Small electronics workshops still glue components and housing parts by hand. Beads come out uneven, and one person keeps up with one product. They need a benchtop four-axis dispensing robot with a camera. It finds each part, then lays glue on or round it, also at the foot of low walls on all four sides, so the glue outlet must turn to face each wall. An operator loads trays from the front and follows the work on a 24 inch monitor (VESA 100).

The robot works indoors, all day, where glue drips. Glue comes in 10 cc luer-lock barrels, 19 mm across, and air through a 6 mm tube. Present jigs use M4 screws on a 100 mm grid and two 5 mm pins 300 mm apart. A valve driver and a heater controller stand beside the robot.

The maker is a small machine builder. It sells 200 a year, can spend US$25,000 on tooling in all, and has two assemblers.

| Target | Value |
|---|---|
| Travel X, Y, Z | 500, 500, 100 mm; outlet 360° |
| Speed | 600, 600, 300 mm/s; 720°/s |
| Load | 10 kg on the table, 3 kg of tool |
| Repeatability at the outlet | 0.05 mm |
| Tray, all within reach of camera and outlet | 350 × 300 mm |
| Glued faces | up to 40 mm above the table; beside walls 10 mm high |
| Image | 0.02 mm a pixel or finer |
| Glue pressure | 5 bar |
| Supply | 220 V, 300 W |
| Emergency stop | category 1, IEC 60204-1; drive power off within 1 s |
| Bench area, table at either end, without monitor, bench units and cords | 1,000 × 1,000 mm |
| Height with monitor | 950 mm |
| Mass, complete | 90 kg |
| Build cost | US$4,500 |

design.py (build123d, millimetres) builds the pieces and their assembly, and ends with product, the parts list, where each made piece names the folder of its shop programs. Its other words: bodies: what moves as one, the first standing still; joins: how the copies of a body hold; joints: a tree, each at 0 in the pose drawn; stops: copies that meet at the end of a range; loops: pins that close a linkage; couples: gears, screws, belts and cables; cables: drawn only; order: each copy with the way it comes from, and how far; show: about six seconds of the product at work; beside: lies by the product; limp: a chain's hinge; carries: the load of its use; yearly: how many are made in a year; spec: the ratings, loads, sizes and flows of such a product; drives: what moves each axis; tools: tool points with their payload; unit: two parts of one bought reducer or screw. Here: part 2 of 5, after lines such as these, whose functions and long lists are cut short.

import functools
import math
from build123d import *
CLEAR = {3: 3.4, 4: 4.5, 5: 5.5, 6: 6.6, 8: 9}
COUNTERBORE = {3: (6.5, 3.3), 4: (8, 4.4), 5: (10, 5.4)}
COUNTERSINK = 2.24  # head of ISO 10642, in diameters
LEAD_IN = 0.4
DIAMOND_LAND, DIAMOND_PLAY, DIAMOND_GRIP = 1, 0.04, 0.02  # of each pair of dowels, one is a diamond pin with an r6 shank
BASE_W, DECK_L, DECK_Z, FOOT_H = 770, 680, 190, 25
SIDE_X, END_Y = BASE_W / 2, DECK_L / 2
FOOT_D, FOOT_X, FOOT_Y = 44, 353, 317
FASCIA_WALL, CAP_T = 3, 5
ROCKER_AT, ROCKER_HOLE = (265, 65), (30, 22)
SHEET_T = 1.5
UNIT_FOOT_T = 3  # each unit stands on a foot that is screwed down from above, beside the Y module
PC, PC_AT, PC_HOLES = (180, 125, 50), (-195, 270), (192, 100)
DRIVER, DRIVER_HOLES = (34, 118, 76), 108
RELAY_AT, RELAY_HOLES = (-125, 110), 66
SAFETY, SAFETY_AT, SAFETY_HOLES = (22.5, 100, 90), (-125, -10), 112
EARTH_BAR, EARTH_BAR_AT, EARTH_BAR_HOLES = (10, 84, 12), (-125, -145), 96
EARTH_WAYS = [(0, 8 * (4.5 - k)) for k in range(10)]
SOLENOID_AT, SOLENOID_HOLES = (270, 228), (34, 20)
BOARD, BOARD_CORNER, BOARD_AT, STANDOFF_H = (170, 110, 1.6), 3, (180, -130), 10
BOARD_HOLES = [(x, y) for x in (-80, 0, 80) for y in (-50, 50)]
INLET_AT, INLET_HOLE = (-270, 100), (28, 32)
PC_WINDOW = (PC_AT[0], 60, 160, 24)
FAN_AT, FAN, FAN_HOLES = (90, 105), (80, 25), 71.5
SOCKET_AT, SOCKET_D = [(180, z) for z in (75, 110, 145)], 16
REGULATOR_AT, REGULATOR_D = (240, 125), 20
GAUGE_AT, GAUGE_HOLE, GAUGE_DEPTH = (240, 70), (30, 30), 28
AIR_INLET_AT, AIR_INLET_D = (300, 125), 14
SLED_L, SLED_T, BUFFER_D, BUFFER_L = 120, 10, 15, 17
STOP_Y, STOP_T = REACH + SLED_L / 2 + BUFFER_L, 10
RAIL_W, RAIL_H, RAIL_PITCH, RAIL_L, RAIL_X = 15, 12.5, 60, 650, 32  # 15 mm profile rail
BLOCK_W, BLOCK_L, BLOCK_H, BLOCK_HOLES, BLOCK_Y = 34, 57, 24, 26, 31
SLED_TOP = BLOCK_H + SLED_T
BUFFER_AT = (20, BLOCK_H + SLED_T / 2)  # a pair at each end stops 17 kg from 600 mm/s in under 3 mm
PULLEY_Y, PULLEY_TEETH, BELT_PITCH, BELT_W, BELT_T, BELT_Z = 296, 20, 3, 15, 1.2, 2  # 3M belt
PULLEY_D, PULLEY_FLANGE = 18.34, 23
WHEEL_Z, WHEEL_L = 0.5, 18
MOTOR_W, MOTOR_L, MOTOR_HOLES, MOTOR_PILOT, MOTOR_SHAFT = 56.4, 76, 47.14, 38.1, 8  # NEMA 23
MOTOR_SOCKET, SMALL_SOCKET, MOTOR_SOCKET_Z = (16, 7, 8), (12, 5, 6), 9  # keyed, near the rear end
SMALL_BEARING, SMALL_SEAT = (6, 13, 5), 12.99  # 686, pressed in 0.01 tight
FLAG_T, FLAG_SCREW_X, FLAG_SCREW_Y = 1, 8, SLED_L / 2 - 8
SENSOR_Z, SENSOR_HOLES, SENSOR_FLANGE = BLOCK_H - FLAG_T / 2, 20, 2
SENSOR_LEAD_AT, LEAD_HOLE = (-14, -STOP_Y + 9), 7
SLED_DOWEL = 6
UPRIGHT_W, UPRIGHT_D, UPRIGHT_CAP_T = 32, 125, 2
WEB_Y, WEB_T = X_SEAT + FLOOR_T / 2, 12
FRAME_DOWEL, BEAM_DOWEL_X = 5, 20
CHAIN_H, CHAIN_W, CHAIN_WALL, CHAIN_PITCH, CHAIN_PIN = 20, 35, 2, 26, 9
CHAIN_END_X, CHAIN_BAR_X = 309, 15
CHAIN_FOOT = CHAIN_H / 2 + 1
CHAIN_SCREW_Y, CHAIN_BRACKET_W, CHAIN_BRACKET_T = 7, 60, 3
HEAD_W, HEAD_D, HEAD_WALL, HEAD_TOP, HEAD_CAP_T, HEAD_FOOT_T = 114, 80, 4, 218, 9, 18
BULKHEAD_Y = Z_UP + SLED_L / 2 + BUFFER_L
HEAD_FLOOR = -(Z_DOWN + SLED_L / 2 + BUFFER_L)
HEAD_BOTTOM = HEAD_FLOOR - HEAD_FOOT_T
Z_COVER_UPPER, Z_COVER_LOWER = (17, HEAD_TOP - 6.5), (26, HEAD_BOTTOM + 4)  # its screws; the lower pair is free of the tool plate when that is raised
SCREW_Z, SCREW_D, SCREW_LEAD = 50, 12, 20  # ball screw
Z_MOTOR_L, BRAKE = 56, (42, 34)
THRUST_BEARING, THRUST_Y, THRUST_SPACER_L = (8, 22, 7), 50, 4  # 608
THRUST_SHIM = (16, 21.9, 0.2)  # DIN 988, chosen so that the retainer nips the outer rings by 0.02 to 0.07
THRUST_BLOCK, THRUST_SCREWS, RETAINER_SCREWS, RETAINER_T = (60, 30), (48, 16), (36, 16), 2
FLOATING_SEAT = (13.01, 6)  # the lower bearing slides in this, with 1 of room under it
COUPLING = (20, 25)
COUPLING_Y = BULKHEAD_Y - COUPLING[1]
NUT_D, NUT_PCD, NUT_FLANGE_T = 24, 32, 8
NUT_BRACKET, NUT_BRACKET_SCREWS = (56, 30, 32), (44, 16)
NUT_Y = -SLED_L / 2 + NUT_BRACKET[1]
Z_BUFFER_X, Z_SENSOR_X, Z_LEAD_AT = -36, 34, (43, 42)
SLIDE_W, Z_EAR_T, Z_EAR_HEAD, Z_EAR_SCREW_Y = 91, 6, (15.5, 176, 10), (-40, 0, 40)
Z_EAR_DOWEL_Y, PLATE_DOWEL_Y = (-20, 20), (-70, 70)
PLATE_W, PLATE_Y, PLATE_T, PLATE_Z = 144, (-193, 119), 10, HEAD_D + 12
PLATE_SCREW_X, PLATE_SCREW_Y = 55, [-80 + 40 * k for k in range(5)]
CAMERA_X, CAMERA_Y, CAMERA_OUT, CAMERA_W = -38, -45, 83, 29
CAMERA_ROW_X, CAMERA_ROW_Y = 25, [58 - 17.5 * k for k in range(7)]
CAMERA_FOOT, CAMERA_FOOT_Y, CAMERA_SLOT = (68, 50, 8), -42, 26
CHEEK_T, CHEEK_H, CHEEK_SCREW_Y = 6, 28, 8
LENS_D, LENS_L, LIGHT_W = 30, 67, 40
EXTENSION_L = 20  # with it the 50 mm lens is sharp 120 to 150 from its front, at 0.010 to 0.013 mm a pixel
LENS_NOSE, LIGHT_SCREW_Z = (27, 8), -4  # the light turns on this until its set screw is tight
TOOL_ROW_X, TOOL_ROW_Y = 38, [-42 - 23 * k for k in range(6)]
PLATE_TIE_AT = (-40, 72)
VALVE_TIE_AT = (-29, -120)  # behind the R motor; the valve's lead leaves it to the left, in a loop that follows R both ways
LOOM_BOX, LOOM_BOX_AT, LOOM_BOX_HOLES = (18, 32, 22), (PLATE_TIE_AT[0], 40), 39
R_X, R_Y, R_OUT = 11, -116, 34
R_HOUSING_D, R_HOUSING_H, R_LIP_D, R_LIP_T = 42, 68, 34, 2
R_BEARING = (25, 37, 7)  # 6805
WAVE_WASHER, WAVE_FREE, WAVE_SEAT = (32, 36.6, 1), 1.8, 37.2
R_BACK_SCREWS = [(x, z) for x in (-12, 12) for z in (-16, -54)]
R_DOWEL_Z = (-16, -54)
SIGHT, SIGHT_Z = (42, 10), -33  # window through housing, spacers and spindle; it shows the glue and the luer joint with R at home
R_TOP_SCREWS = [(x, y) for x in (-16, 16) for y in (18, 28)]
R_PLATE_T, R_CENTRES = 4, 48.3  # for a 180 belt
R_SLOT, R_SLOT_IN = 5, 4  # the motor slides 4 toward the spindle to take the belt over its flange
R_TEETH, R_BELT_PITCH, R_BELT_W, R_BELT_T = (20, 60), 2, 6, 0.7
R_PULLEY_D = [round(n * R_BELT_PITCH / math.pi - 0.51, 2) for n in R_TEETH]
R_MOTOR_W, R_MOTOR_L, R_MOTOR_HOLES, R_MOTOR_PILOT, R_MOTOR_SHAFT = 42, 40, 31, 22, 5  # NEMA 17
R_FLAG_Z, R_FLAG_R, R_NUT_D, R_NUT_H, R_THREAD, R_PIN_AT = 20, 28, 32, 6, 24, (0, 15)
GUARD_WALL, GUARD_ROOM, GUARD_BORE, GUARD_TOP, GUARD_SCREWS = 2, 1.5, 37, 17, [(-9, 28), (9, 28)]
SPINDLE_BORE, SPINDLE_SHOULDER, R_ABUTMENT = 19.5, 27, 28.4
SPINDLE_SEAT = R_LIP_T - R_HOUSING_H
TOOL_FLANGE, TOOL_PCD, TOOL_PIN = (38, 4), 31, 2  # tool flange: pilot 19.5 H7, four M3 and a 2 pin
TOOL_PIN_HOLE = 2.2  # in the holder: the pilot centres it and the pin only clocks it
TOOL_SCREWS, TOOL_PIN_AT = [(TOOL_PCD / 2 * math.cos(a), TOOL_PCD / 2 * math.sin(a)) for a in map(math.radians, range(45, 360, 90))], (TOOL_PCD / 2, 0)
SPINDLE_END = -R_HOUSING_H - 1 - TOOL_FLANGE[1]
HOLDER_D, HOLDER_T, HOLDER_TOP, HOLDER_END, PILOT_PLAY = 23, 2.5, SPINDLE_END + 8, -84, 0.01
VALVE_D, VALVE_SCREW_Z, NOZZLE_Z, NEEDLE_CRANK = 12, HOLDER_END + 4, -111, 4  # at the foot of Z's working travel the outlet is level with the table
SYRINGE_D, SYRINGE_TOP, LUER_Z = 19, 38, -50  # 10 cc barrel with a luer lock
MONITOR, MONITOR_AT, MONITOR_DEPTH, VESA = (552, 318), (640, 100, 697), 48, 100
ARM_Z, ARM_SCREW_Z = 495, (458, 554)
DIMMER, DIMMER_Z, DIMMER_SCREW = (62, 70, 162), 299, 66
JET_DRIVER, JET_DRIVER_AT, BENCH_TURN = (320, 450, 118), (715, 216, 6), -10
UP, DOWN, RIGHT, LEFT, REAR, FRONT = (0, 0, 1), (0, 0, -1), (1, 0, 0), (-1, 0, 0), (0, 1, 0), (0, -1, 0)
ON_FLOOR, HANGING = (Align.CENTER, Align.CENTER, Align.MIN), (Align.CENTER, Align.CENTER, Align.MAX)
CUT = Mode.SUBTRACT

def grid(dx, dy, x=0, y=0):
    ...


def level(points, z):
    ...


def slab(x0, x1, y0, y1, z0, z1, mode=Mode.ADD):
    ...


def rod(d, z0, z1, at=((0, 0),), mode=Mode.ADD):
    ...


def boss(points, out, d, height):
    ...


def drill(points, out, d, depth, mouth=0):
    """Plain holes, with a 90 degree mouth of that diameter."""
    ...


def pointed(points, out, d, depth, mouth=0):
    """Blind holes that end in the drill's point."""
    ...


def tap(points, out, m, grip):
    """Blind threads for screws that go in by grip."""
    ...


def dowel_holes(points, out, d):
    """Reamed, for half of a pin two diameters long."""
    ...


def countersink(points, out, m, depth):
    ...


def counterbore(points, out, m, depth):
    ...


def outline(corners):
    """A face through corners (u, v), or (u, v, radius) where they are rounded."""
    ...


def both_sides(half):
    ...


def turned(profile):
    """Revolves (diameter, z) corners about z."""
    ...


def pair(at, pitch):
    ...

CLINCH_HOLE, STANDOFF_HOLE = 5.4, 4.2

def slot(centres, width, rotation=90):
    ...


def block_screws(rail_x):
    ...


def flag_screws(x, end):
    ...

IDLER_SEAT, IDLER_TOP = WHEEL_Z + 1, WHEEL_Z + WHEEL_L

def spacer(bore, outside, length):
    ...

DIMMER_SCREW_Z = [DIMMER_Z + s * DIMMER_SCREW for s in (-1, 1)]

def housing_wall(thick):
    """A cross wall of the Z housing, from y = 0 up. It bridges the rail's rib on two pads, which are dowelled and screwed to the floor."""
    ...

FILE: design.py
def about_screw(pattern, y):
    """A rectangle of holes round the ball screw."""
    return [(x, y, z) for x, z in grid(*pattern, 0, SCREW_Z)]


def thrust_dowels(y):
    """They hold the fixed bearings in line with the motor's pilot."""
    return [(s * THRUST_SCREWS[0] / 2, y, SCREW_Z) for s in (-1, 1)]


def make_bulkhead():
    with BuildPart() as wall:
        housing_wall(STOP_T)
        drill([(0, STOP_T, SCREW_Z)], REAR, MOTOR_PILOT + 0.1, STOP_T, MOTOR_PILOT + 1)
        counterbore(about_screw(THRUST_SCREWS, STOP_T), REAR, 4, STOP_T)
        drill(thrust_dowels(STOP_T), REAR, FRAME_DOWEL, STOP_T)
        drill(about_screw((MOTOR_HOLES, MOTOR_HOLES), STOP_T) + [(Z_BUFFER_X, STOP_T, BUFFER_AT[1])], REAR, 4, STOP_T)
        drill([(Z_SENSOR_X, STOP_T, SENSOR_Z + s * SENSOR_HOLES / 2) for s in (-1, 1)], REAR, 3, STOP_T)
        drill([(Z_LEAD_AT[0], STOP_T, Z_LEAD_AT[1])], REAR, LEAD_HOLE, STOP_T)
    return wall.part


def make_bottom_cap():
    with BuildPart() as cap:
        housing_wall(HEAD_FOOT_T)
        drill([(0, HEAD_FOOT_T, SCREW_Z)], REAR, *FLOATING_SEAT, FLOATING_SEAT[0] + 2 * LEAD_IN)
        drill([(0, HEAD_FOOT_T, SCREW_Z)], REAR, 10, HEAD_FOOT_T)
        tap([(Z_BUFFER_X, HEAD_FOOT_T, BUFFER_AT[1])], REAR, 4, 5)
        tap([(s * Z_COVER_LOWER[0], Z_COVER_LOWER[1] - HEAD_BOTTOM, HEAD_D) for s in (-1, 1)], UP, 3, 6)
    return cap.part


THRUST_TOP, THRUST_GAP = THRUST_Y + 2 * THRUST_BEARING[2], 34


def make_thrust_block():
    """Hangs under the bulkhead and holds the ball screw's fixed bearings; the coupling lies between its legs."""
    (w, deep), outside = THRUST_BLOCK, THRUST_BEARING[1]
    with BuildPart() as block:
        slab(-w / 2, w / 2, THRUST_Y, BULKHEAD_Y, SCREW_Z - deep / 2, SCREW_Z + deep / 2)
        slab(-THRUST_GAP / 2, THRUST_GAP / 2, THRUST_TOP + 3, BULKHEAD_Y, SCREW_Z - deep / 2, SCREW_Z + deep / 2, CUT)
        drill([(0, THRUST_Y, SCREW_Z)], FRONT, outside, THRUST_TOP + THRUST_SHIM[2] - THRUST_Y, outside + 2 * LEAD_IN)
        drill([(0, THRUST_Y, SCREW_Z)], FRONT, 18, THRUST_TOP + 3 - THRUST_Y)
        tap(about_screw(RETAINER_SCREWS, THRUST_Y), FRONT, 3, 6)
        tap(about_screw(THRUST_SCREWS, BULKHEAD_Y), REAR, 4, 10.5)
        dowel_holes(thrust_dowels(BULKHEAD_Y), REAR, FRAME_DOWEL)
    return block.part


def make_retainer():
    with BuildPart() as plate:
        with BuildSketch():
            RectangleRounded(RETAINER_SCREWS[0] + 10, THRUST_BLOCK[1] - 2, 3)
            Circle(18 / 2, mode=CUT)
            with GridLocations(*RETAINER_SCREWS, 2, 2):
                Circle(CLEAR[3] / 2, mode=CUT)
        extrude(amount=RETAINER_T)
    return plate.part


def make_thrust_spacer():
    return spacer(8.1, 12, THRUST_SPACER_L)


NUT_BRACKET_Y = NUT_Y - NUT_BRACKET[1] / 2
NUT_SCREWS = (NUT_PCD * math.cos(math.radians(30)), NUT_PCD / 2)


def make_z_slide():
    with BuildPart() as slide:
        slab(-SLIDE_W / 2, SLIDE_W / 2, -SLED_L / 2, SLED_L / 2, BLOCK_H, SLED_TOP)
        counterbore(level(block_screws([0]), SLED_TOP), UP, 4, SLED_T)
        drill(level(grid(*NUT_BRACKET_SCREWS, 0, NUT_BRACKET_Y), SLED_TOP), UP, 4, SLED_T)
        drill(level(flag_screws(Z_SENSOR_X, 1), SLED_TOP), UP, 3, SLED_T)
        for s in (-1, 1):
            tap([(s * SLIDE_W / 2, y, BUFFER_AT[1]) for y in Z_EAR_SCREW_Y], (s, 0, 0), 4, 10)
            dowel_holes([(s * SLIDE_W / 2, y, BUFFER_AT[1]) for y in Z_EAR_DOWEL_Y], (s, 0, 0), FRAME_DOWEL)
    return slide.part


def make_nut_bracket():
    w, high, deep = NUT_BRACKET
    with BuildPart() as bracket:
        slab(-w / 2, w / 2, NUT_Y - high, NUT_Y, SLED_TOP, SLED_TOP + deep)
        drill([(0, NUT_Y, SCREW_Z)], REAR, NUT_D + 0.1, high, NUT_D + 1)
        tap(about_screw(NUT_SCREWS, NUT_Y), REAR, 4, 8)
        counterbore(level(grid(*NUT_BRACKET_SCREWS, 0, NUT_BRACKET_Y), SLED_TOP + deep), UP, 4, deep)
    return bracket.part


def make_z_ear():
    """Passes through the slot beside the Z cover; x = 0 lies on the slide's edge."""
    w, long, t = Z_EAR_HEAD
    with BuildPart() as ear:
        extrude(Plane.YZ * outline(both_sides([(SLED_L / 2, BLOCK_H), (SLED_L / 2, PLATE_Z - t, 6), (long / 2, PLATE_Z - t), (long / 2, PLATE_Z)])), amount=Z_EAR_T, dir=RIGHT)
        slab(0, w, -long / 2, long / 2, PLATE_Z - t, PLATE_Z)
        countersink([(Z_EAR_T, y, BUFFER_AT[1]) for y in Z_EAR_SCREW_Y], RIGHT, 4, Z_EAR_T)
        drill([(PLATE_SCREW_X - SLIDE_W / 2, y, PLATE_Z) for y in PLATE_SCREW_Y], UP, 5, t)
        drill([(Z_EAR_T, y, BUFFER_AT[1]) for y in Z_EAR_DOWEL_Y], RIGHT, FRAME_DOWEL, Z_EAR_T)
        drill([(PLATE_SCREW_X - SLIDE_W / 2, y, PLATE_Z) for y in PLATE_DOWEL_Y], UP, SLED_DOWEL, t)
    return ear.part


# Tool plate, camera mount and R axis

PLATE_SCREWS = [(s * PLATE_SCREW_X, y) for s in (-1, 1) for y in PLATE_SCREW_Y]
PLATE_DOWELS, R_DOWELS = [(PLATE_SCREW_X, y) for y in PLATE_DOWEL_Y], [(R_X, R_Y + z) for z in R_DOWEL_Z]
R_SENSOR_Y = R_Y + R_FLAG_Z + FLAG_T / 2


def make_tool_plate():
    """z = 0 is its back; rows of threads let camera and tool be set at several heights."""
    with BuildPart() as plate:
        with BuildSketch():
            with Locations((0, sum(PLATE_Y) / 2)):
                RectangleRounded(PLATE_W, PLATE_Y[1] - PLATE_Y[0], 2)
        extrude(amount=PLATE_T)
        counterbore(level(PLATE_SCREWS, PLATE_T), UP, 5, PLATE_T)
        drill([(x, y + 20, PLATE_T) for x, y in PLATE_SCREWS], UP, 5, PLATE_T)
        drill([(TOOL_ROW_X, y, PLATE_T) for y in TOOL_ROW_Y], UP, 4, PLATE_T)
        drill(level([(CAMERA_X + s * CAMERA_ROW_X, y) for s in (-1, 1) for y in CAMERA_ROW_Y] + pair((R_X, R_SENSOR_Y), SENSOR_HOLES), PLATE_T), UP, 3, PLATE_T)
        drill(level([PLATE_TIE_AT, VALVE_TIE_AT, *pair(LOOM_BOX_AT, LOOM_BOX_HOLES)], PLATE_T), UP, 3, PLATE_T)
        drill([(R_X + x, R_Y + z, PLATE_T) for x, z in R_BACK_SCREWS], UP, CLEAR[4], PLATE_T)
        drill(level(R_DOWELS, PLATE_T), UP, SLED_DOWEL, PLATE_T)
        dowel_holes(level(PLATE_DOWELS, 0), DOWN, SLED_DOWEL)
    return plate.part


CHEEK_X = CAMERA_W / 2 + CHEEK_T / 2
CHEEK_SCREWS = pair((CHEEK_X, CAMERA_Y - CAMERA_FOOT_Y), 2 * CHEEK_SCREW_Y)
CAMERA_SCREW_Z = (-10, 10)


def make_camera_foot():
    w, high, t = CAMERA_FOOT
    with BuildPart() as foot:
        with BuildSketch():
            RectangleRounded(w, high, 3)
            with GridLocations(2 * CAMERA_ROW_X, 0, 2, 1):
                SlotCenterToCenter(CAMERA_SLOT, CLEAR[3], 90, mode=CUT)
        extrude(amount=t)
        with BuildSketch(Plane.XY.offset(t)):
            with GridLocations(2 * CAMERA_ROW_X, 0, 2, 1):
                SlotCenterToCenter(CAMERA_SLOT, COUNTERBORE[3][0], 90)
        extrude(amount=-COUNTERBORE[3][1], mode=CUT)
        countersink(level(CHEEK_SCREWS, 0), DOWN, 3, t)
    return foot.part


def make_camera_cheek():
    """Stands on the camera foot, which is z = 0."""
    out = CAMERA_OUT - CAMERA_FOOT[2]
    with BuildPart() as cheek:
        Box(CHEEK_T, CHEEK_H, out + CAMERA_W / 2, align=ON_FLOOR)
        tap([(0, s * CHEEK_SCREW_Y, 0) for s in (-1, 1)], DOWN, 3, 8)
        drill([(CHEEK_T / 2, 0, out + z) for z in CAMERA_SCREW_Z], RIGHT, CLEAR[3], CHEEK_T)
    return cheek.part


def sight_window(z):
    """Through the front wall of a tube that stands on the z axis."""
    extrude(Plane.XZ * Pos(0, z) * slot(SIGHT[0] - SIGHT[1], SIGHT[1]), amount=R_HOUSING_D, dir=FRONT, mode=CUT)


def make_r_housing():
    """z = 0 is its top; both bearings lie in one bore."""
    outside = R_BEARING[1]
    with BuildPart() as housing:
        with BuildSketch():
            Circle(R_HOUSING_D / 2)
            Rectangle(R_HOUSING_D, R_OUT, align=(Align.CENTER, Align.MIN))
        extrude(amount=-R_HOUSING_H)
        drill([(0, 0, 0)], UP, outside, -SPINDLE_SEAT, outside + 2 * LEAD_IN)
        drill([(0, 0, 0)], UP, R_LIP_D, R_HOUSING_H)
        tap([(x, R_OUT, z) for x, z in R_BACK_SCREWS], REAR, 4, 10)
        dowel_holes([(0, R_OUT, z) for z in R_DOWEL_Z], REAR, SLED_DOWEL)
        tap(level(R_TOP_SCREWS, 0), UP, 3, 6)
        sight_window(SIGHT_Z)
    return housing.part


R_MOTOR_SCREWS = grid(R_MOTOR_HOLES, R_MOTOR_HOLES, -R_CENTRES)
R_PLATE_END = -R_CENTRES - R_MOTOR_W / 2 - 1


def r_plate_outline(grown=0):
    """Round the spindle and out over the motor; its back edge stays clear of the tool plate."""
    r, left, back = R_HOUSING_D / 2 + grown, R_PLATE_END - grown, R_OUT - 1
    return outline([(left, -r, 4 + grown), (r, -r, r), (r, back), (-r, back), (-r, r, 5 - grown), (left, r, 4 + grown)])


def make_r_motor_plate():
    """Holds the upper bearing down through a wave washer, and the motor beside it, in slots that tension the belt."""
    with BuildPart() as plate:
        with BuildSketch():
            add(r_plate_outline())
            Circle(R_LIP_D / 2, mode=CUT)
            with Locations((R_SLOT_IN - R_SLOT / 2 - R_CENTRES, 0)):
                SlotCenterToCenter(R_SLOT, R_MOTOR_PILOT + 0.2, mode=CUT)
                with GridLocations(R_MOTOR_HOLES, R_MOTOR_HOLES, 2, 2):
                    SlotCenterToCenter(R_SLOT, CLEAR[3], mode=CUT)
        extrude(amount=R_PLATE_T)
        drill([(0, 0, 0)], DOWN, WAVE_SEAT, WAVE_WASHER[2])
        countersink(level(R_TOP_SCREWS, R_PLATE_T), UP, 3, R_PLATE_T)
        drill(level(GUARD_SCREWS, R_PLATE_T), UP, 3, R_PLATE_T)
    return plate.part


def make_belt_guard():
    """Keeps fingers out of the R belt; it lies under the home flag, and the screws of motor and pulley are reached through it."""
    roof, pinion = GUARD_TOP - GUARD_WALL, [(-R_CENTRES, 0)]
    with BuildPart() as guard:
        extrude(Pos(0, 0, 1) * r_plate_outline(GUARD_ROOM + GUARD_WALL), amount=GUARD_TOP - 1)
        extrude(r_plate_outline(GUARD_ROOM), amount=roof, mode=CUT)
        rod(22, GUARD_TOP, R_FLAG_Z + 1 + GUARD_WALL, pinion)
        rod(18, roof, R_FLAG_Z + 1, pinion, CUT)
        rod(7, R_PLATE_T, roof, GUARD_SCREWS + [(R_PLATE_END + 4.5, 0)])
        rod(GUARD_BORE + 2 * GUARD_WALL, GUARD_TOP, R_FLAG_Z - 0.8)  # collar round the pulley's hub
        rod(GUARD_BORE, roof, R_FLAG_Z, mode=CUT)
        slab(-4.7, 4.7, 0, R_OUT, roof, R_FLAG_Z, CUT)
        drill(level(GUARD_SCREWS, GUARD_TOP), UP, CLEAR[3], GUARD_TOP - R_PLATE_T)
        drill(level(R_MOTOR_SCREWS, GUARD_TOP), UP, 4, GUARD_WALL)
        slab(-2, 2, -R_OUT, 0, R_SCREW_Z - 2, R_FLAG_Z, CUT)
    return guard.part


SPINDLE_TOP = R_FLAG_Z + FLAG_T + R_NUT_H + 1
SPINDLE_RELIEF = (R_FLAG_Z - 1.5, R_FLAG_Z + 0.5)


def make_spindle():
    """Hollow, so that the syringe drops through it onto the valve; its lower end is the tool flange."""
    d, (low, high), (flange, t) = R_BEARING[0], SPINDLE_RELIEF, TOOL_FLANGE
    with BuildPart() as spindle:
        turned([(SPINDLE_BORE, SPINDLE_END), (flange, SPINDLE_END), (flange, SPINDLE_END + t), (SPINDLE_SHOULDER, SPINDLE_END + t), (SPINDLE_SHOULDER, SPINDLE_SEAT), (d, SPINDLE_SEAT),
                (d, low - 0.5), (R_THREAD, low), (22.6, low), (22.6, high), (R_THREAD, high), (R_THREAD, SPINDLE_TOP - 0.7), (22.6, SPINDLE_TOP), (SPINDLE_BORE, SPINDLE_TOP)])
        drill(level(TOOL_SCREWS, SPINDLE_END), DOWN, 3, t)
        drill([(*TOOL_PIN_AT, SPINDLE_END)], DOWN, TOOL_PIN, t)
        sight_window(SIGHT_Z)
    return spindle.part


def make_valve_holder():
    """Piloted, pinned and screwed to the tool flange; the valve's plug goes in through the hole at its back."""
    pilot, under = SPINDLE_BORE - PILOT_PLAY, SPINDLE_END - HOLDER_T
    with BuildPart() as holder:
        turned([(VALVE_D, HOLDER_END), (HOLDER_D - 1, HOLDER_END), (HOLDER_D, HOLDER_END + 0.5), (HOLDER_D, under), (TOOL_FLANGE[0], under), (TOOL_FLANGE[0], SPINDLE_END), (pilot, SPINDLE_END),
                (pilot, HOLDER_TOP - 1), (pilot - 1, HOLDER_TOP), (VALVE_D, HOLDER_TOP)])
        drill(level(TOOL_SCREWS, under), DOWN, CLEAR[3], HOLDER_T)
        drill([(*TOOL_PIN_AT, under)], DOWN, TOOL_PIN_HOLE, HOLDER_T)
        drill([(0, -HOLDER_D / 2, VALVE_SCREW_Z)], FRONT, 3, 7)
        drill([(0, HOLDER_D / 2, VALVE_SCREW_Z)], REAR, 4.5, 7)
    return holder.part


def make_r_locknut():
    """Draws the bearings' inner rings, the pulley and the flag together; turned by a hook spanner and locked by a set screw."""
    r, middle = R_NUT_D / 2, R_NUT_H / 2
    with BuildPart() as nut:
        turned([(R_THREAD, 0), (R_NUT_D, 0), (R_NUT_D, R_NUT_H), (R_THREAD, R_NUT_H)])
        drill([(0, -r, middle)], FRONT, 3, 5)
        for s in (-1, 1):
            pointed([(s * r, 0, middle)], (s, 0, 0), 3.2, 2)
    return nut.part


R_SPACER_L, SPACER_SIGHT_Z = -SPINDLE_SEAT - 2 * R_BEARING[2], SIGHT_Z - SPINDLE_SEAT - R_BEARING[2]
INNER_SPACER, OUTER_SPACER = (25.1, R_ABUTMENT), (R_LIP_D, 36.9)


def r_spacer(bore, outside):
    """Its window is lined up with the others before the bearings are clamped."""
    tube = spacer(bore, outside, R_SPACER_L)
    with BuildPart() as ring:
        add(tube)
        sight_window(SPACER_SIGHT_Z)
    return ring.part


def make_inner_spacer():
    return r_spacer(*INNER_SPACER)


def make_outer_spacer():
    return r_spacer(*OUTER_SPACER)


def make_r_flag():
    """A half disc with its edge at home: the sensor is dark on one side of home and light on the other, so R always turns back the short way."""
    with BuildPart() as flag:
        with BuildSketch() as shape:
            Circle(R_FLAG_R)
            Rectangle(R_FLAG_R, 2 * R_FLAG_R + 2, align=(Align.MIN, Align.CENTER), mode=CUT)
            fillet(shape.vertices().filter_by_position(Axis.X, -0.1, 0.1), 1)
            Circle(R_HUB_D[1] / 2)
            Circle(R_THREAD / 2 + 0.1, mode=CUT)
            with Locations(R_PIN_AT):
                Circle(2.2 / 2, mode=CUT)
        extrude(amount=FLAG_T)
    return flag.part


def make_control_board():
    with BuildPart() as board:
        with BuildSketch():
            RectangleRounded(*BOARD[:2], BOARD_CORNER)
            with Locations(*BOARD_HOLES):
                Circle(3.2 / 2, mode=CUT)
        extrude(amount=BOARD[2])
    return board.part


# Standard parts

def hexagon(af, z0, z1, mode=Mode.ADD):
    extrude(Pos(0, 0, z0) * outline([(af / math.sqrt(3) * math.cos(k * math.pi / 3), af / math.sqrt(3) * math.sin(k * math.pi / 3)) for k in range(6)]), amount=z1 - z0, dir=UP, mode=mode)


@functools.cache
def make_screw(standard, m, length):
    tip = [(m, 0.12 * m - length), (0.76 * m, -length), (0, -length)]
    cap = {3: 5.5, 4: 7, 5: 8.5, 6: 10, 8: 13}[m]
    button = 1.9 * m if m < 6 else 10.5
    head, top, key = {
        "ISO4762": ([(0.9 * cap, m), (cap, 0.9 * m), (cap, 0), (m, 0)], m, {3: 2.5, 4: 3, 5: 4, 6: 5, 8: 6}),
        "ISO7380": ([(0.5 * button, 0.55 * m), (0.75 * button, 0.42 * m), (0.92 * button, 0.22 * m), (button, 0.08 * m), (button, 0), (m, 0)], 0.55 * m, {3: 2, 4: 2.5, 5: 3, 6: 4}),
        "ISO10642": ([(COUNTERSINK * m, 0), (m, -0.62 * m)], 0, {3: 2, 4: 2.5, 5: 3, 6: 4}),
        "ISO4026": ([(m, 0)], 0, {3: 1.5, 4: 2}),
    }[standard]
    with BuildPart() as screw:
        turned([(0, top), *head, *tip])
        hexagon(key[m], top - 0.4 * m, top, CUT)
    return screw.part


@functools.cache
def make_nut(m, af, high):
    with BuildPart() as nut:
        hexagon(af, 0, high)
        rod(m, 0, high, mode=CUT)
    return nut.part


def make_lock_nut(m, af, high, overall):
    """ISO 10511, with a nylon ring."""
    with BuildPart() as nut:
        hexagon(af, 0, high)
        turned([(0, high), (0.94 * af, high), (0.8 * af, overall), (0, overall)])
        rod(m, 0, overall, mode=CUT)
    return nut.part


def make_dowel(d, length):
    with BuildPart() as pin:
        turned([(0, 0), (0.8 * d, 0), (d, 0.1 * d), (d, length - 0.1 * d), (0.8 * d, length), (0, length)])
    return pin.part


def make_diamond_pin(d, length):
    """Its lower half is pressed in; the upper half bears on two lands, at +x and -x."""
    shank, head, half = d + DIAMOND_GRIP, d - DIAMOND_PLAY, length / 2
    diamond = outline(both_sides([(0.3, -0.3 * d), (d / 2, -DIAMOND_LAND / 2), (d / 2, DIAMOND_LAND / 2), (0.3, 0.3 * d)]))
    with BuildPart() as pin:
        turned([(0, half), (head, half), (head, length - 0.1 * d), (0.8 * d, length), (0, length)])
        extrude(diamond, amount=length, mode=Mode.INTERSECT)
        turned([(0, 0), (0.8 * d, 0), (shank, 0.1 * d), (shank, half), (0, half)])
    return pin.part


def make_clinch_nut():
    with BuildPart() as nut:
        turned([(4, -0.9), (CLINCH_HOLE, -0.9), (CLINCH_HOLE, 0), (7.9, 0), (7.9, 2), (4, 2)])
    return nut.part


def make_stud():
    with BuildPart() as stud:
        rod(4, 0, 12)
    return stud.part


def make_bearing(sizes, ring):
    bore, outside, width = sizes
    split = bore + 0.32 * (outside - bore)
    return spacer(bore, split, width) if ring == "inner" else spacer(split + 0.5, outside, width)


def make_foot():
    with BuildPart() as foot:
        turned([(0, 0), (FOOT_D - 4, 0), (FOOT_D, 2), (FOOT_D, 7), (FOOT_D - 5, 10), (FOOT_D - 16, 13), (12, 15), (8, 15), (8, 42), (0, 42)])
    return foot.part


# Bought drive parts

def make_rail(length):
    holes = [(0, (k - (length // RAIL_PITCH) / 2) * RAIL_PITCH) for k in range(length // RAIL_PITCH + 1)]
    half = RAIL_W / 2
    with BuildPart() as rail:
        extrude(Plane.XZ * outline(both_sides([(half, 0), (half, 4), (half - 2, 6), (half - 2, 8), (half, 10), (half, RAIL_H)])), amount=length / 2, both=True)
        drill(level(holes, RAIL_H), UP, CLEAR[4], RAIL_H)
        drill(level(holes, RAIL_H), UP, 7.5, 5.3)
    return rail.part


def make_rail_block():
    half = RAIL_W / 2 + 0.05
    with BuildPart() as block:
        slab(-BLOCK_W / 2, BLOCK_W / 2, -20, 20, 4.5, BLOCK_H)
        slab(-BLOCK_W / 2 + 0.5, BLOCK_W / 2 - 0.5, -BLOCK_L / 2, BLOCK_L / 2, 4.5, BLOCK_H - 1.5)  # end caps with wipers
        way = outline(both_sides([(half, 0), (half, 4), (half - 2, 6), (half - 2, 7.95), (half, 9.95), (half, RAIL_H + 0.05)]))
        extrude(Plane.XZ * way, amount=BLOCK_L, both=True, mode=CUT)
        drill(level(grid(BLOCK_HOLES, BLOCK_HOLES), BLOCK_H), UP, 4, 6)
    return block.part


def header(y, z, size):
    """A keyed socket on a face at y that looks along -y."""
    w, out, high = size
    slab(-w / 2, w / 2, y - out, y + 1, z - high / 2, z + high / 2)
    slab(1 - w / 2, w / 2 - 1, y - out, y - 1, z + 1 - high / 2, z + high / 2 - 1, CUT)
    slab(-1, 1, y - out, y - 1, z, z + high / 2, CUT)


def make_stator(length, brake=False):
    """57 mm stepper; z = 0 is its mounting face."""
    with BuildPart() as stator:
        with BuildSketch():
            RectangleRounded(MOTOR_W, MOTOR_W, 4)
        extrude(amount=-length)
        with BuildSketch(Plane.XY.offset(-5)):
            with GridLocations(MOTOR_HOLES + 6, MOTOR_HOLES + 6, 2, 2):
                RectangleRounded(15.5, 15.5, 4.7)
        extrude(amount=-length, mode=CUT)
        rod(5, -5, 0, grid(MOTOR_HOLES, MOTOR_HOLES), CUT)
        rod(MOTOR_PILOT, 0, 1.6)
        header(-MOTOR_W / 2, MOTOR_SOCKET_Z - length, MOTOR_SOCKET)
        if brake:
            rod(BRAKE[0], -length - BRAKE[1], -length)
            header(-BRAKE[0] / 2, -length - BRAKE[1] / 2, SMALL_SOCKET)
        rod(34.4, 7.9 - length, -7.9, mode=CUT)
        rod(MOTOR_SHAFT + 0.1, -8, 1.6, mode=CUT)
    return stator.part


def rotor(length, core, shaft, out):
    """Its shaft has a flat toward +x."""
    with BuildPart() as rotor:
        rod(core, 8 - length, -8)
        rod(shaft, -8, out)
        slab(shaft / 2 - 0.5, shaft, -shaft, shaft, 2.5, out, CUT)
    return rotor.part


def make_rotor(length):
    return rotor(length, 34, MOTOR_SHAFT, 21)


def make_r_stator():
    with BuildPart() as stator:
        Box(R_MOTOR_W, R_MOTOR_W, R_MOTOR_L, align=HANGING)
        chamfer(stator.edges().filter_by(Axis.Z), 4)
        rod(R_MOTOR_PILOT, 0, 2)
        header(-R_MOTOR_W / 2, MOTOR_SOCKET_Z - R_MOTOR_L, SMALL_SOCKET)
        rod(3, -5, 0, grid(R_MOTOR_HOLES, R_MOTOR_HOLES), CUT)
        rod(22.4, 7.9 - R_MOTOR_L, -7.9, mode=CUT)
        rod(R_MOTOR_SHAFT + 0.1, -8, 2, mode=CUT)
    return stator.part


def make_r_rotor():
    return rotor(R_MOTOR_L, 22, R_MOTOR_SHAFT, 20)


def toothed_wheel(d, teeth, groove, flange, z0, z1):
    """Round-grooved rim from z0 to z1 between two flanges."""
    rod(d, z0, z1)
    with Locations((0, 0, z0)), PolarLocations(d / 2 - groove / 5, teeth):
        Cylinder(groove / 2, z1 - z0, align=ON_FLOOR, mode=CUT)
    rod(flange, z0 - 1, z0)
    rod(flange, z1, z1 + 1)


PULLEY_HUB, PULLEY_SCREW_Z = -6, -2.7
HUB_SCREWS = {RIGHT: 0.5, REAR: 0}  # two set screws at right angles, and how deep the shaft's flat is under each


def on_hub(out, r, z):
    return (r * out[0], r * out[1], z)


def make_pulley():
    with BuildPart() as pulley:
        toothed_wheel(PULLEY_D, PULLEY_TEETH, 1.8, PULLEY_FLANGE, IDLER_SEAT, IDLER_TOP - 1)
        rod(18, PULLEY_HUB, WHEEL_Z)
        rod(MOTOR_SHAFT, PULLEY_HUB, IDLER_TOP, mode=CUT)
        for out in HUB_SCREWS:
            drill([on_hub(out, 9, PULLEY_SCREW_Z)], out, 3, 9)
    return pulley.part

def make_idler():
    """A bearing is pressed in from each end, down to the shoulder between them."""
    with BuildPart() as idler:
        toothed_wheel(PULLEY_D, PULLEY_TEETH, 1.8, PULLEY_FLANGE, IDLER_SEAT, IDLER_TOP - 1)
        rod(11, WHEEL_Z, IDLER_TOP, mode=CUT)
        drill([(0, 0, IDLER_TOP)], UP, SMALL_SEAT, SMALL_BEARING[2], SMALL_SEAT + 2 * LEAD_IN)
        drill([(0, 0, WHEEL_Z)], DOWN, SMALL_SEAT, SMALL_BEARING[2] + IDLER_SEAT - WHEEL_Z, SMALL_SEAT + 2 * LEAD_IN)
    return idler.part


def make_long_belt():
    with BuildPart() as belt:
        with BuildSketch():
            SlotCenterToCenter(2 * PULLEY_Y, PULLEY_D + 2 * BELT_T, 90)
            SlotCenterToCenter(2 * PULLEY_Y, PULLEY_D, 90, mode=CUT)
        extrude(amount=BELT_W)
    return belt.part


R_RIM, R_SCREW_Z, R_HUB_D = (6, 13), 16.3, (15, 35)


def make_r_pinion():
    with BuildPart() as pulley:
        toothed_wheel(R_PULLEY_D[0], R_TEETH[0], 1.1, 16, *R_RIM)
        rod(R_HUB_D[0], R_RIM[1] + 1, R_FLAG_Z)
        rod(R_MOTOR_SHAFT, 0, R_FLAG_Z, mode=CUT)
        for out in HUB_SCREWS:
            drill([on_hub(out, R_HUB_D[0] / 2, R_SCREW_Z)], out, 3, R_HUB_D[0] / 2)
    return pulley.part


def make_r_pulley():
    """Its supplier bores it, turns its hubs and drills it to order."""
    with BuildPart() as pulley:
        toothed_wheel(R_PULLEY_D[1], R_TEETH[1], 1.1, R_HOUSING_D, *R_RIM)
        rod(R_ABUTMENT, 0, R_RIM[0] - 1)
        rod(R_HUB_D[1], R_RIM[1] + 1, R_FLAG_Z)
        rod(R_BEARING[0], 0, R_FLAG_Z, mode=CUT)
        drill([(0, -R_HUB_D[1] / 2, R_SCREW_Z)], FRONT, 3, 8)
        drill([(*R_PIN_AT, R_FLAG_Z)], UP, 2, 5)  # for the pin that clocks the home flag
    return pulley.part


def belt_loop(small, large):
    lean = (large - small) / R_CENTRES
    with BuildSketch() as loop:
        Circle(large)
        with Locations((-R_CENTRES, 0)):
            Circle(small)
        touch = [(-large * lean, large * math.sqrt(1 - lean ** 2)), (-R_CENTRES - small * lean, small * math.sqrt(1 - lean ** 2))]
        add(outline(touch + [(x, -y) for x, y in reversed(touch)]))
    return loop.sketch


def make_r_belt():
    outer, inner = (belt_loop(R_PULLEY_D[0] / 2 + t, R_PULLEY_D[1] / 2 + t) for t in (R_BELT_T, 0))
    with BuildPart() as belt:
        extrude(outer, amount=R_BELT_W)
        extrude(inner, amount=R_BELT_W, mode=CUT)
    return belt.part


SCREW_THREAD = (THRUST_TOP + 2, COUPLING_Y - 1)
SCREW_TOP = COUPLING_Y + 11


def make_ball_screw():
    """With its ends machined, the lower one k5 and with a shoulder for its bearing; z is the height in the Z housing."""
    low = HEAD_FLOOR + 1
    with BuildPart() as screw:
        turned([(0, low - 7), (5.4, low - 7), (6.005, low - 6.7), (6.005, HEAD_FLOOR), (8, HEAD_FLOOR), (8, low), (SCREW_D, low), (SCREW_D, THRUST_Y), (8, THRUST_Y), (8, SCREW_THREAD[1]), (6, SCREW_THREAD[1]), (6, SCREW_TOP), (0, SCREW_TOP)])
        slab(2.5, 4, -4, 4, COUPLING_Y + 1, SCREW_TOP, CUT)
    return screw.part


def make_ball_nut():
    with BuildPart() as nut:
        rod(40, 0, NUT_FLANGE_T)
        slab(-20, 20, -14, 14, 0, NUT_FLANGE_T, Mode.INTERSECT)
        rod(NUT_D, -28, 0)
        rod(SCREW_D + 0.1, -28, NUT_FLANGE_T, mode=CUT)
        rod(CLEAR[4], 0, NUT_FLANGE_T, grid(*NUT_SCREWS), CUT)
    return nut.part


COUPLING_SCREWS = [(5, 2.5), (COUPLING[1] - 5, MOTOR_SHAFT / 2 - 0.5)]


def make_coupling():
    d, length = COUPLING
    with BuildPart() as coupling:
        turned([(6, 0), (d, 0), (d, 9), (d - 3, 9), (d - 3, length - 9), (d, length - 9), (d, length), (MOTOR_SHAFT, length), (MOTOR_SHAFT, length / 2), (6, length / 2)])
        drill([(d / 2, 0, z) for z, _ in COUPLING_SCREWS], RIGHT, 4, d / 2)
    return coupling.part


def make_buffer():
    with BuildPart() as buffer:
        turned([(0, -5), (4, -5), (4, 0), (BUFFER_D, 0), (BUFFER_D, BUFFER_L - 2), (BUFFER_D - 3, BUFFER_L), (0, BUFFER_L)])
    return buffer.part


def make_sensor():
    """Slotted optical sensor; its slot is 6 wide along y, and its socket is on the -x side."""
    with BuildPart() as sensor:
        Box(6, 26, SENSOR_FLANGE, align=ON_FLOOR)
        Box(6, 13.4, 12, align=ON_FLOOR)
        slab(-3, 3, -3, 3, 4, 12, CUT)
        slab(-7, -3, -3, 3, 0, 3)
        slab(-7, -4, -2.4, 2.4, 0.6, 2.4, CUT)
        rod(3.2, 0, SENSOR_FLANGE, pair((0, 0), SENSOR_HOLES), CUT)
    return sensor.part


CHAIN_FOOT_T = 2.5


def chain_link(end):
    """Its eyes are at the origin and its pins one pitch along x; an end link has a foot in place of its cross bars."""
    r, outer, inner = CHAIN_H / 2, CHAIN_W / 2, CHAIN_W / 2 - 2 * CHAIN_WALL - 0.1
    with BuildPart() as link:
        for s in (-1, 1):
            boss([(0, s * outer, 0)], (0, -s, 0), CHAIN_H, CHAIN_WALL)
            boss([(CHAIN_PITCH, s * inner, 0)], (0, s, 0), CHAIN_H, CHAIN_WALL)
            slab(0, CHAIN_BAR_X, s * outer, s * (outer - CHAIN_WALL), -r, r)
            slab(r + 1, CHAIN_PITCH, s * inner, s * (inner + CHAIN_WALL), -r, r)
            slab(r + 1, CHAIN_BAR_X, s * inner, s * outer, -r, r)
            boss([(CHAIN_PITCH, s * inner, 0)], (0, s, 0), CHAIN_PIN, outer - inner)
            drill([(0, s * outer, 0)], (0, s, 0), CHAIN_PIN + 0.15, CHAIN_WALL)
            if not end:
                slab(r + 1, 2 * CHAIN_BAR_X - r - 1, -inner, inner, s * r, s * (r - CHAIN_WALL))
        if end:
            slab(CHAIN_BAR_X - 6, CHAIN_BAR_X + 6, -inner, inner, -CHAIN_FOOT, CHAIN_FOOT_T - CHAIN_FOOT)
            drill(level(pair((CHAIN_BAR_X, 0), 2 * CHAIN_SCREW_Y), -CHAIN_FOOT), DOWN, CLEAR[4], CHAIN_FOOT_T)
    return link.part


def make_chain_link():
    return chain_link(end=False)


def make_chain_end():
    return chain_link(end=True)


def make_grommet(hole, wall):
    """Rubber sleeve with a rim in front of the wall and a barb behind it; z = 0 lies on the wall."""
    bore = hole - 3.6
    with BuildPart() as sleeve:
        turned([(bore, 1), (hole + 2, 1), (hole + 2, 0), (hole, 0), (hole, -wall), (hole + 1.4, -wall), (hole - 0.5, -wall - 2), (bore, -wall - 2)])
    return sleeve.part


def make_edge_trim(window, wall):
    """Rubber U-section round the edge of a cable window; z = 0 lies on the wall."""
    w, h, r = window
    with BuildPart() as trim:
        for grown, z0, z1, mode in ((1.5, 0, 1, Mode.ADD), (0, -wall, 0, Mode.ADD), (0.7, -wall - 1, -wall, Mode.ADD), (-1.5, -wall - 1, 1, CUT)):
            with BuildSketch(Plane.XY.offset(z0)):
                RectangleRounded(w + 2 * grown, h + 2 * grown, r + grown)
            extrude(amount=z1 - z0, mode=mode)
    return trim.part


def make_tie_mount():
    with BuildPart() as mount:
        Box(10, 16, 6, align=ON_FLOOR)
        slab(-5, 5, -4, 4, 2, 6, CUT)
        rod(CLEAR[3], 0, 2, mode=CUT)
    return mount.part


# Camera and dispensing tool

def make_camera():
    """C-mount toward -z; two M3 threads in its +x side."""
    with BuildPart() as camera:
        Box(CAMERA_W, CAMERA_W, CAMERA_W + 3)
        chamfer(camera.edges().filter_by(Axis.Z), 1.5)
        drill([(0, 0, -16)], DOWN, 25.4, 5)
        drill([(CAMERA_W / 2, y, 0) for y in CAMERA_SCREW_Z], RIGHT, 3, 5)
        slab(-3, 11, -4, 4, 16, 26)  # data plug
        rod(9, 16, 30, [(-9, 0)])  # trigger plug
    return camera.part


def make_loom_box():
    """The head loom plugs into its top, and the leads of the tool plate into its underside."""
    w, high, out = LOOM_BOX
    with BuildPart() as box:
        Box(w, high, out, align=ON_FLOOR)
        fillet(box.edges().filter_by(Axis.Y).group_by(Axis.Z)[-1], 3)
        Box(10, LOOM_BOX_HOLES + 7, 2, align=ON_FLOOR)
        rod(CLEAR[3], 0, 2, pair((0, 0), LOOM_BOX_HOLES), CUT)
        drill([(0, high / 2, 12)], REAR, 13, 4)
        slab(-7, 7, -high / 2, 4 - high / 2, 7, out - 3, CUT)
    return box.part


def make_extension_tube():
    """C-mount at both ends."""
    with BuildPart() as tube:
        turned([(21, 4), (25.4, 4), (25.4, 0), (LENS_D, 0), (LENS_D, -EXTENSION_L), (25.4, -EXTENSION_L), (25.4, 5 - EXTENSION_L), (21, 5 - EXTENSION_L)])
    return tube.part


def make_lens():
    nose, end = LENS_NOSE[0] - 0.05, -LENS_L - LENS_NOSE[1]
    with BuildPart() as lens:
        turned([(0, 4), (25.4, 4), (25.4, 0), (LENS_D, 0), (LENS_D, -2), (LENS_D + 2, -2), (LENS_D + 2, -12), (LENS_D, -12), (LENS_D, -16), (LENS_D + 2, -16), (LENS_D + 2, -30), (LENS_D, -30),
                (LENS_D, -LENS_L), (nose, -LENS_L), (nose, end), (22, end), (22, -LENS_L), (0, -LENS_L)])
        boss([(0, -LENS_D / 2, z) for z in (-7, -23)], FRONT, 4, 6)  # lock screws of focus and iris
    return lens.part


def make_light():
    with BuildPart() as light:
        Box(LIGHT_W, LIGHT_W, LIGHT_W, align=HANGING)
        fillet(light.edges().filter_by(Axis.Z), 2)
        rod(LENS_NOSE[0], -LIGHT_W, 0, mode=CUT)
        drill([(-LIGHT_W / 2, 0, LIGHT_SCREW_Z)], LEFT, 3, 8)
        boss([(13, -LIGHT_W / 2, -5)], FRONT, 7, 6)
    return light.part


LUER_D, NEEDLE_TOP = 7.8, HOLDER_END + 3.5  # luer lock, ISO 80369-7


def make_jet_valve():
    """Solenoid micro valve in line with the glue, with a luer lock at each end; its head rests on the holder, and its socket is at the back."""
    body = VALVE_D - PILOT_PLAY
    with BuildPart() as valve:
        turned([(2, NEEDLE_TOP), (LUER_D, NEEDLE_TOP), (LUER_D, HOLDER_END), (body - 0.6, HOLDER_END), (body, HOLDER_END + 0.3), (body, HOLDER_TOP), (16, HOLDER_TOP), (16, LUER_Z - 6),
                (15, LUER_Z - 5.5), (LUER_D, LUER_Z - 5.5), (LUER_D, LUER_Z), (2, LUER_Z)])
        drill([(0, body / 2, VALVE_SCREW_Z)], REAR, 3.6, 1.2)
    return valve.part


def make_needle():
    """18 G, cranked so that its tip lies on the R axis and leans 45 degrees to the rear: R aims it at the wall that it runs along."""
    hub, outside, bore = HOLDER_END - 9, 1.27, 0.84
    with BuildLine(Plane.YZ) as path:
        FilletPolyline((0, hub), (0, hub - 3), (-NEEDLE_CRANK, NOZZLE_Z + NEEDLE_CRANK), (0, NOZZLE_Z), radius=2.5)
    with BuildPart() as needle:
        turned([(bore, hub), (4, hub), (5.5, HOLDER_END - 1), (LUER_D, HOLDER_END - 1), (LUER_D, NEEDLE_TOP), (2, NEEDLE_TOP), (2, hub + 3), (bore, hub + 2)])
        with BuildSketch(Plane.XY.offset(hub)):
            Circle(outside / 2)
            Circle(bore / 2, mode=CUT)
        sweep(path=path.wire())
    return needle.part


BARREL_FLANGE = (26, 20)


def make_syringe():
    with BuildPart() as barrel:
        turned([(LUER_D, LUER_Z - 5), (11, LUER_Z - 5), (11, LUER_Z + 2), (SYRINGE_D, LUER_Z + 7), (SYRINGE_D, SYRINGE_TOP), (16, SYRINGE_TOP), (16, LUER_Z + 8), (2, LUER_Z + 2), (2, LUER_Z), (LUER_D, LUER_Z)])
        with BuildSketch(Plane.XY.offset(SYRINGE_TOP)):
            SlotOverall(*BARREL_FLANGE)
            Circle(16 / 2, mode=CUT)
        extrude(amount=-2)
    return barrel.part


ADAPTER_H = 38


def make_adapter():
    """Its plug seals in the barrel, and a quarter turn brings its claws under the flange; the air tube goes on the stem."""
    long, wide = BARREL_FLANGE
    with BuildPart() as head:
        rod(long + 5, -4, 10)
        slab(-long, long, -11, 11, -4, 10, Mode.INTERSECT)
        rod(long + 0.6, -2, 0, mode=CUT)
        slab(-wide / 2 - 0.3, wide / 2 + 0.3, -11, 11, -4, 0, CUT)
        for s in (-1, 1):
            slab(-long, long, s * 6, s * 11, -4, 0, CUT)
        turned([(0, -10), (15, -10), (16, -9), (16, 10), (11, 14), (11, 24), (8, 26), (8, 29), (10, 31), (10, 35), (6, ADAPTER_H), (0, ADAPTER_H)])
        rod(2.5, -10, ADAPTER_H, mode=CUT)
    return head.part


# Panel parts: z = 0 lies on the panel, the body behind it

def make_push_button():
    with BuildPart() as button:
        turned([(0, -36), (16, -36), (16, -26), (22, -26), (22, 0), (25, 0), (25, 0.8), (22, 2.2), (17.5, 2.2), (17.5, 0.5), (16, 0.5), (16, 2.6), (0, 3)])
    return button.part


def make_stop_switch():
    with BuildPart() as switch:
        turned([(0, -22), (22, -22), (22, 1), (29, 1), (29, 7), (16, 7), (16, 12), (0, 12)])
        slab(-7.5, 7.5, -7.5, 7.5, -48, -22)  # block of two contacts
    return switch.part


def make_mushroom():
    with BuildPart() as head:
        turned([(0, 12), (30, 12), (35, 15), (35, 21), (32, 24), (22, 26.3), (0, 27)])
    return head.part


def snap_in(hole, bezel, high, deep, panel):
    """Bezel and body of a unit that clips into a panel."""
    w, h = hole[0] - 0.2, hole[1] - 0.2
    for size, amount in ((bezel, high), ((w, h), -deep)):
        extrude(outline([(x, y, 2.3) for x, y in both_sides([(size[0] / 2, -size[1] / 2), (size[0] / 2, size[1] / 2)])]), amount=amount, dir=UP)
    for s in (-1, 1):
        slab(s * (w / 2 - 2.2), s * (w / 2 - 1), -5, 5, -deep, -1, CUT)
        extrude(Plane.XZ * outline([(s * (w / 2 - 0.5), -panel), (s * (w / 2 + 0.6), -panel), (s * w / 2, -panel - 6), (s * (w / 2 - 0.5), -panel - 6)]), amount=4, both=True)


def make_rocker_body():
    with BuildPart() as body:
        snap_in(ROCKER_HOLE, (35, 29), 2.5, 20, FASCIA_WALL)
        with Locations((0, 0, -20)), GridLocations(12, 10, 2, 2):
            Box(0.8, 6.3, 9, align=HANGING)
    return body.part


def make_rocker():
    with BuildPart() as rocker:
        extrude(Plane.XZ * outline([(-12, 2.5), (12, 2.5), (12, 8), (0, 4.5, 20), (-12, 4)]), amount=9, both=True)
    return rocker.part


def make_inlet():
    """IEC 60320 C14 with a fuse drawer."""
    with BuildPart() as inlet:
        snap_in(INLET_HOLE, (31, 35), 2.5, 22, SHEET_T)
        extrude(Pos(0, 4, 2.5) * outline(both_sides([(11, -8), (11, 4), (7, 8.5)])), amount=-17, dir=UP, mode=CUT)
        slab(-10, 10, -14, -7, 2.5, 3.5)
        with Locations((-7, 2, -14.5), (7, 2, -14.5), (0, 6, -14.5)):
            Box(2, 4, 14, align=ON_FLOOR)
        with Locations((-7, 2, -22), (7, 2, -22), (0, 10, -22)):
            Box(0.8, 4.8, 8, align=HANGING)
    return inlet.part


def make_socket():
    with BuildPart() as socket:
        turned([(0, -14), (SOCKET_D, -14), (SOCKET_D, 0), (19, 0), (19, 2), (SOCKET_D, 2), (SOCKET_D, 8), (13, 8), (13, 0), (0, 0)])
        with PolarLocations(3.5, 4):
            Cylinder(0.7, 6, align=ON_FLOOR)
    return socket.part


def make_regulator():
    """Its neck comes through the panel from behind."""
    with BuildPart() as regulator:
        slab(-15, 15, -15, 15, -38, -SHEET_T)
        turned([(0, -SHEET_T), (REGULATOR_D, -SHEET_T), (REGULATOR_D, 8), (18, 8), (18, 26), (15, 28), (0, 28)])
        for s in (-1, 1):
            boss([(s * 15, 0, -28)], (s, 0, 0), 11, 9)
        boss([(0, 0, -38)], DOWN, 11, 9)  # gauge port
    return regulator.part


def make_gauge():
    """Shows the barrel pressure below the regulator's knob, and reports it to the board for the monitor."""
    with BuildPart() as gauge:
        snap_in(GAUGE_HOLE, (34, 34), 5, GAUGE_DEPTH, SHEET_T)
        slab(-13, 13, -3, 13, 4, 5, CUT)
        boss([(x, -9, 5) for x in (-9, 0, 9)], UP, 5, 1)
        boss([(0, 0, -GAUGE_DEPTH)], DOWN, 10, 8)
    return gauge.part


def make_air_inlet():
    with BuildPart() as union:
        hexagon(17, 0, 5)
        rod(AIR_INLET_D, -16, 0)
        rod(12, 5, 11)
        rod(6, -2, 11, mode=CUT)
        rod(4, -16, -2, mode=CUT)
    return union.part


def make_fan():
    """z = 0 lies on the inside of the panel."""
    w, deep = FAN
    with BuildPart() as fan:
        with BuildSketch():
            RectangleRounded(w, w, 4)
            Circle(w / 2 - 2, mode=CUT)
            with GridLocations(FAN_HOLES, FAN_HOLES, 2, 2):
                Circle(CLEAR[4] / 2, mode=CUT)
        extrude(amount=-deep)
        rod(32, -deep + 1, 0)
        Box(w - 2, 4, 2, align=HANGING)
        Box(4, w - 2, 2, align=HANGING)
        with Locations((0, 0, -deep / 2 - 1)), PolarLocations(25, 7):
            Box(22, 20, 1, rotation=(45, 0, 0))
    return fan.part


# Units on the floor tray

def unit_foot(holes):
    """Ears at both sides of a unit, for four M4."""
    Box(holes[0] + 11, holes[1] + 11, UNIT_FOOT_T, align=ON_FLOOR)
    rod(CLEAR[4], 0, UNIT_FOOT_T, grid(*holes), CUT)


def make_supply(size, holes):
    """Enclosed switching supply on its mounting brackets, with its terminals at the -y end."""
    w, length, high = size
    with BuildPart() as supply:
        Box(w, length, high, align=ON_FLOOR)
        slab(-w / 2 + 2, w / 2 - 2, -length / 2, -length / 2 + 16, 8, high, CUT)
        with Locations((0, -length / 2 + 8, 8)), GridLocations(9.5, 0, 7, 1):
            Box(8, 12, 10, align=ON_FLOOR)
        with Locations((0, 10, high)), GridLocations(0, 10, 1, 8):
            Box(w - 30, 4, 2, mode=CUT)
        unit_foot(holes)
    return supply.part


def make_pc():
    w, deep, high = PC
    with BuildPart() as pc:
        Box(w, deep, high, align=ON_FLOOR)
        with Locations((0, 0, high)), GridLocations(10, 0, 16, 1):
            Box(6, deep, 8, mode=CUT)
        with Locations((0, deep / 2, PC_WINDOW[1] - FOOT_H)), GridLocations(26, 0, 5, 1):
            Box(15, 16, 7, mode=CUT)
        unit_foot(PC_HOLES)
    return pc.part


def make_driver():
    """Stands on its edge, plugs up."""
    w, length, high = DRIVER
    with BuildPart() as driver:
        Box(w, length, UNIT_FOOT_T, align=ON_FLOOR)
        Box(w, length - 22, high, align=ON_FLOOR)
        with Locations((-w / 2, 0, high / 2 + 3)), GridLocations(0, 8, 1, 11):
            Box(16, 5, high, mode=CUT)
        with Locations((6, 0, high)), GridLocations(0, 56, 1, 2):
            Box(12, 32, 10, align=ON_FLOOR)
        rod(CLEAR[4], 0, UNIT_FOOT_T, pair((0, 0), DRIVER_HOLES), CUT)
    return driver.part


def make_relay():
    with BuildPart() as relay:
        Box(30, RELAY_HOLES + 10, UNIT_FOOT_T, align=ON_FLOOR)
        Box(34, 50, 45, align=ON_FLOOR)
        with Locations((0, 0, 45)), GridLocations(20, 16, 2, 3):
            Box(6.3, 0.8, 9, align=ON_FLOOR)
        rod(CLEAR[4], 0, UNIT_FOOT_T, pair((0, 0), RELAY_HOLES), CUT)
    return relay.part


def make_safety_relay():
    """With a row of terminals on the step at each end."""
    w, length, high = SAFETY
    with BuildPart() as relay:
        Box(w, SAFETY_HOLES + 10, UNIT_FOOT_T, align=ON_FLOOR)
        Box(w, length, high - 20, align=ON_FLOOR)
        Box(w, length - 32, high, align=ON_FLOOR)
        drill([(x, y, high - 20) for x in (-7.5, -2.5, 2.5, 7.5) for y in (8 - length / 2, length / 2 - 8)], UP, 3.5, 3)
        rod(CLEAR[4], 0, UNIT_FOOT_T, pair((0, 0), SAFETY_HOLES), CUT)
    return relay.part


def make_earth_bar():
    """One cage terminal for each wire."""
    with BuildPart() as bar:
        Box(EARTH_BAR[0], EARTH_BAR_HOLES + 10, UNIT_FOOT_T, align=ON_FLOOR)
        Box(*EARTH_BAR, align=ON_FLOOR)
        drill(level(EARTH_WAYS, EARTH_BAR[2]), UP, 4, 3)
        rod(CLEAR[4], 0, UNIT_FOOT_T, pair((0, 0), EARTH_BAR_HOLES), CUT)
    return bar.part


def make_solenoid():
    with BuildPart() as valve:
        Box(22, 34, 28, align=ON_FLOOR)
        slab(-10, 10, -13, 13, 28, 58)
        for s in (-1, 1):
            boss([(0, s * 17, 16)], (0, s, 0), 11, 10)
        unit_foot(SOLENOID_HOLES)
    return valve.part


# Monitor and bench units: y = 0 is the front

BEZEL, PANE_ROOM = (15, 17), 1.5


def make_monitor():
    w, high = MONITOR
    with BuildPart() as monitor:
        with BuildSketch(Plane.XZ):
            RectangleRounded(w, high, 4)
        extrude(amount=-18)
        for depth, size in ((18, (w - 60, high - 40)), (MONITOR_DEPTH, (w - 220, high - 130))):
            with BuildSketch(Plane.XZ.offset(-depth)):
                RectangleRounded(*size, 20)
        loft()
        slab(-w / 2 + BEZEL[0], w / 2 - BEZEL[0], 0, 4, -high / 2 + BEZEL[1], high / 2 - BEZEL[0], CUT)
        drill([(x, MONITOR_DEPTH, z) for x, z in grid(VESA, VESA)], REAR, 4, 10)  # VESA 100
        boss([(w / 2 - 22 - 14 * k, 0, -high / 2 + BEZEL[1] / 2) for k in range(5)], FRONT, 6, 1)
    return monitor.part


def make_screen(w, high):
    with BuildPart() as screen:
        slab(-w / 2, w / 2, -2, 0, -high / 2, high / 2)
    return screen.part


ARM_FOOT = (SIDE_X + UPRIGHT_W, WEB_Y, ARM_Z)
ARM_HEAD = Vector(MONITOR_AT) + Vector(0, MONITOR_DEPTH, 0) - Vector(ARM_FOOT)


def make_monitor_arm():
    """x = 0 lies on the upright."""
    socket, post, head = Vector(50, 0, 0), Vector(88, -52, 0), ARM_HEAD + Vector(0, 28, 0)
    with BuildPart() as arm:
        extrude(Plane.XZ * outline([(0, -50), (3, -50), (6, -45), (6, 68), (0, 68)]), amount=14, both=True)
        extrude(Plane.XZ * outline([(6, -28), (12, -10), (socket.X, -6), (socket.X, 24), (6, 24)]), amount=14, both=True)
        rod(42, -6, 24, [(socket.X, socket.Y)])
        with BuildSketch(Plane.XY.offset(24)):
            SlotCenterPoint((socket + post) / 2, post, 36)
        extrude(amount=24)
        rod(30, 48, ARM_HEAD.Z + 20, [(post.X, post.Y)])
        with BuildSketch(Plane.XY.offset(ARM_HEAD.Z - 15)):
            SlotCenterPoint(((post.X + head.X) / 2, (post.Y + head.Y) / 2), (head.X, head.Y), 34)
        extrude(amount=30)
        boss([ARM_HEAD], REAR, 28, 22)
        with BuildSketch(Plane.XZ.offset(-ARM_HEAD.Y)):
            with Locations((ARM_HEAD.X, ARM_HEAD.Z)):
                RectangleRounded(VESA + 16, VESA + 16, 8)
                with GridLocations(VESA, VESA, 2, 2):
                    Circle(CLEAR[4] / 2, mode=CUT)
        extrude(amount=-3)
        drill([(6, 0, z - ARM_FOOT[2]) for z in ARM_SCREW_Z], RIGHT, CLEAR[6], 6)
    return arm.part


def make_dimmer():
    """Light controller; x = 0 lies on the upright, y = 0 is the line of its screws."""
    w, deep, high = DIMMER
    with BuildPart() as dimmer:
        slab(0, w, 10, 10 + deep, -high / 2, high / 2)
        fillet(dimmer.edges().filter_by(Axis.Y).group_by(Axis.X)[-1], 4)
        slab(0, 2, -8, 10, -high / 2 + 6, high / 2 - 6)
        slab(15, w - 4, 10, 11.5, -high / 2 + 10, high / 2 - 10, CUT)
        boss([(38, 11.5, z) for z in (48, 8)], FRONT, 15, 14)
        slab(30, 46, 5, 11.5, -64, -44)
        with Locations((w, 10 + deep / 2, 0)), Locations(*[(0, 0, 9 * k) for k in range(-7, 8)]):  # cooling ribs
            Box(4, deep, 4, mode=CUT)
        drill([(2, 0, z - DIMMER_Z) for z in DIMMER_SCREW_Z], RIGHT, CLEAR[4], 2)
    return dimmer.part


def bench_case(size, radius):
    w, deep, high = size
    extrude(Plane.XZ * outline([(x, z, radius) for x, z in both_sides([(w / 2, 0), (w / 2, high)])]), amount=deep, dir=REAR)
    rod(20, -6, 0, grid(w - 50, deep - 50, 0, deep / 2))
    slab(-w / 2 + 4, w / 2 - 4, 0, 2, 4, high - 4, CUT)


def make_jet_driver():
    with BuildPart() as case:
        bench_case(JET_DRIVER, 3)
    return case.part
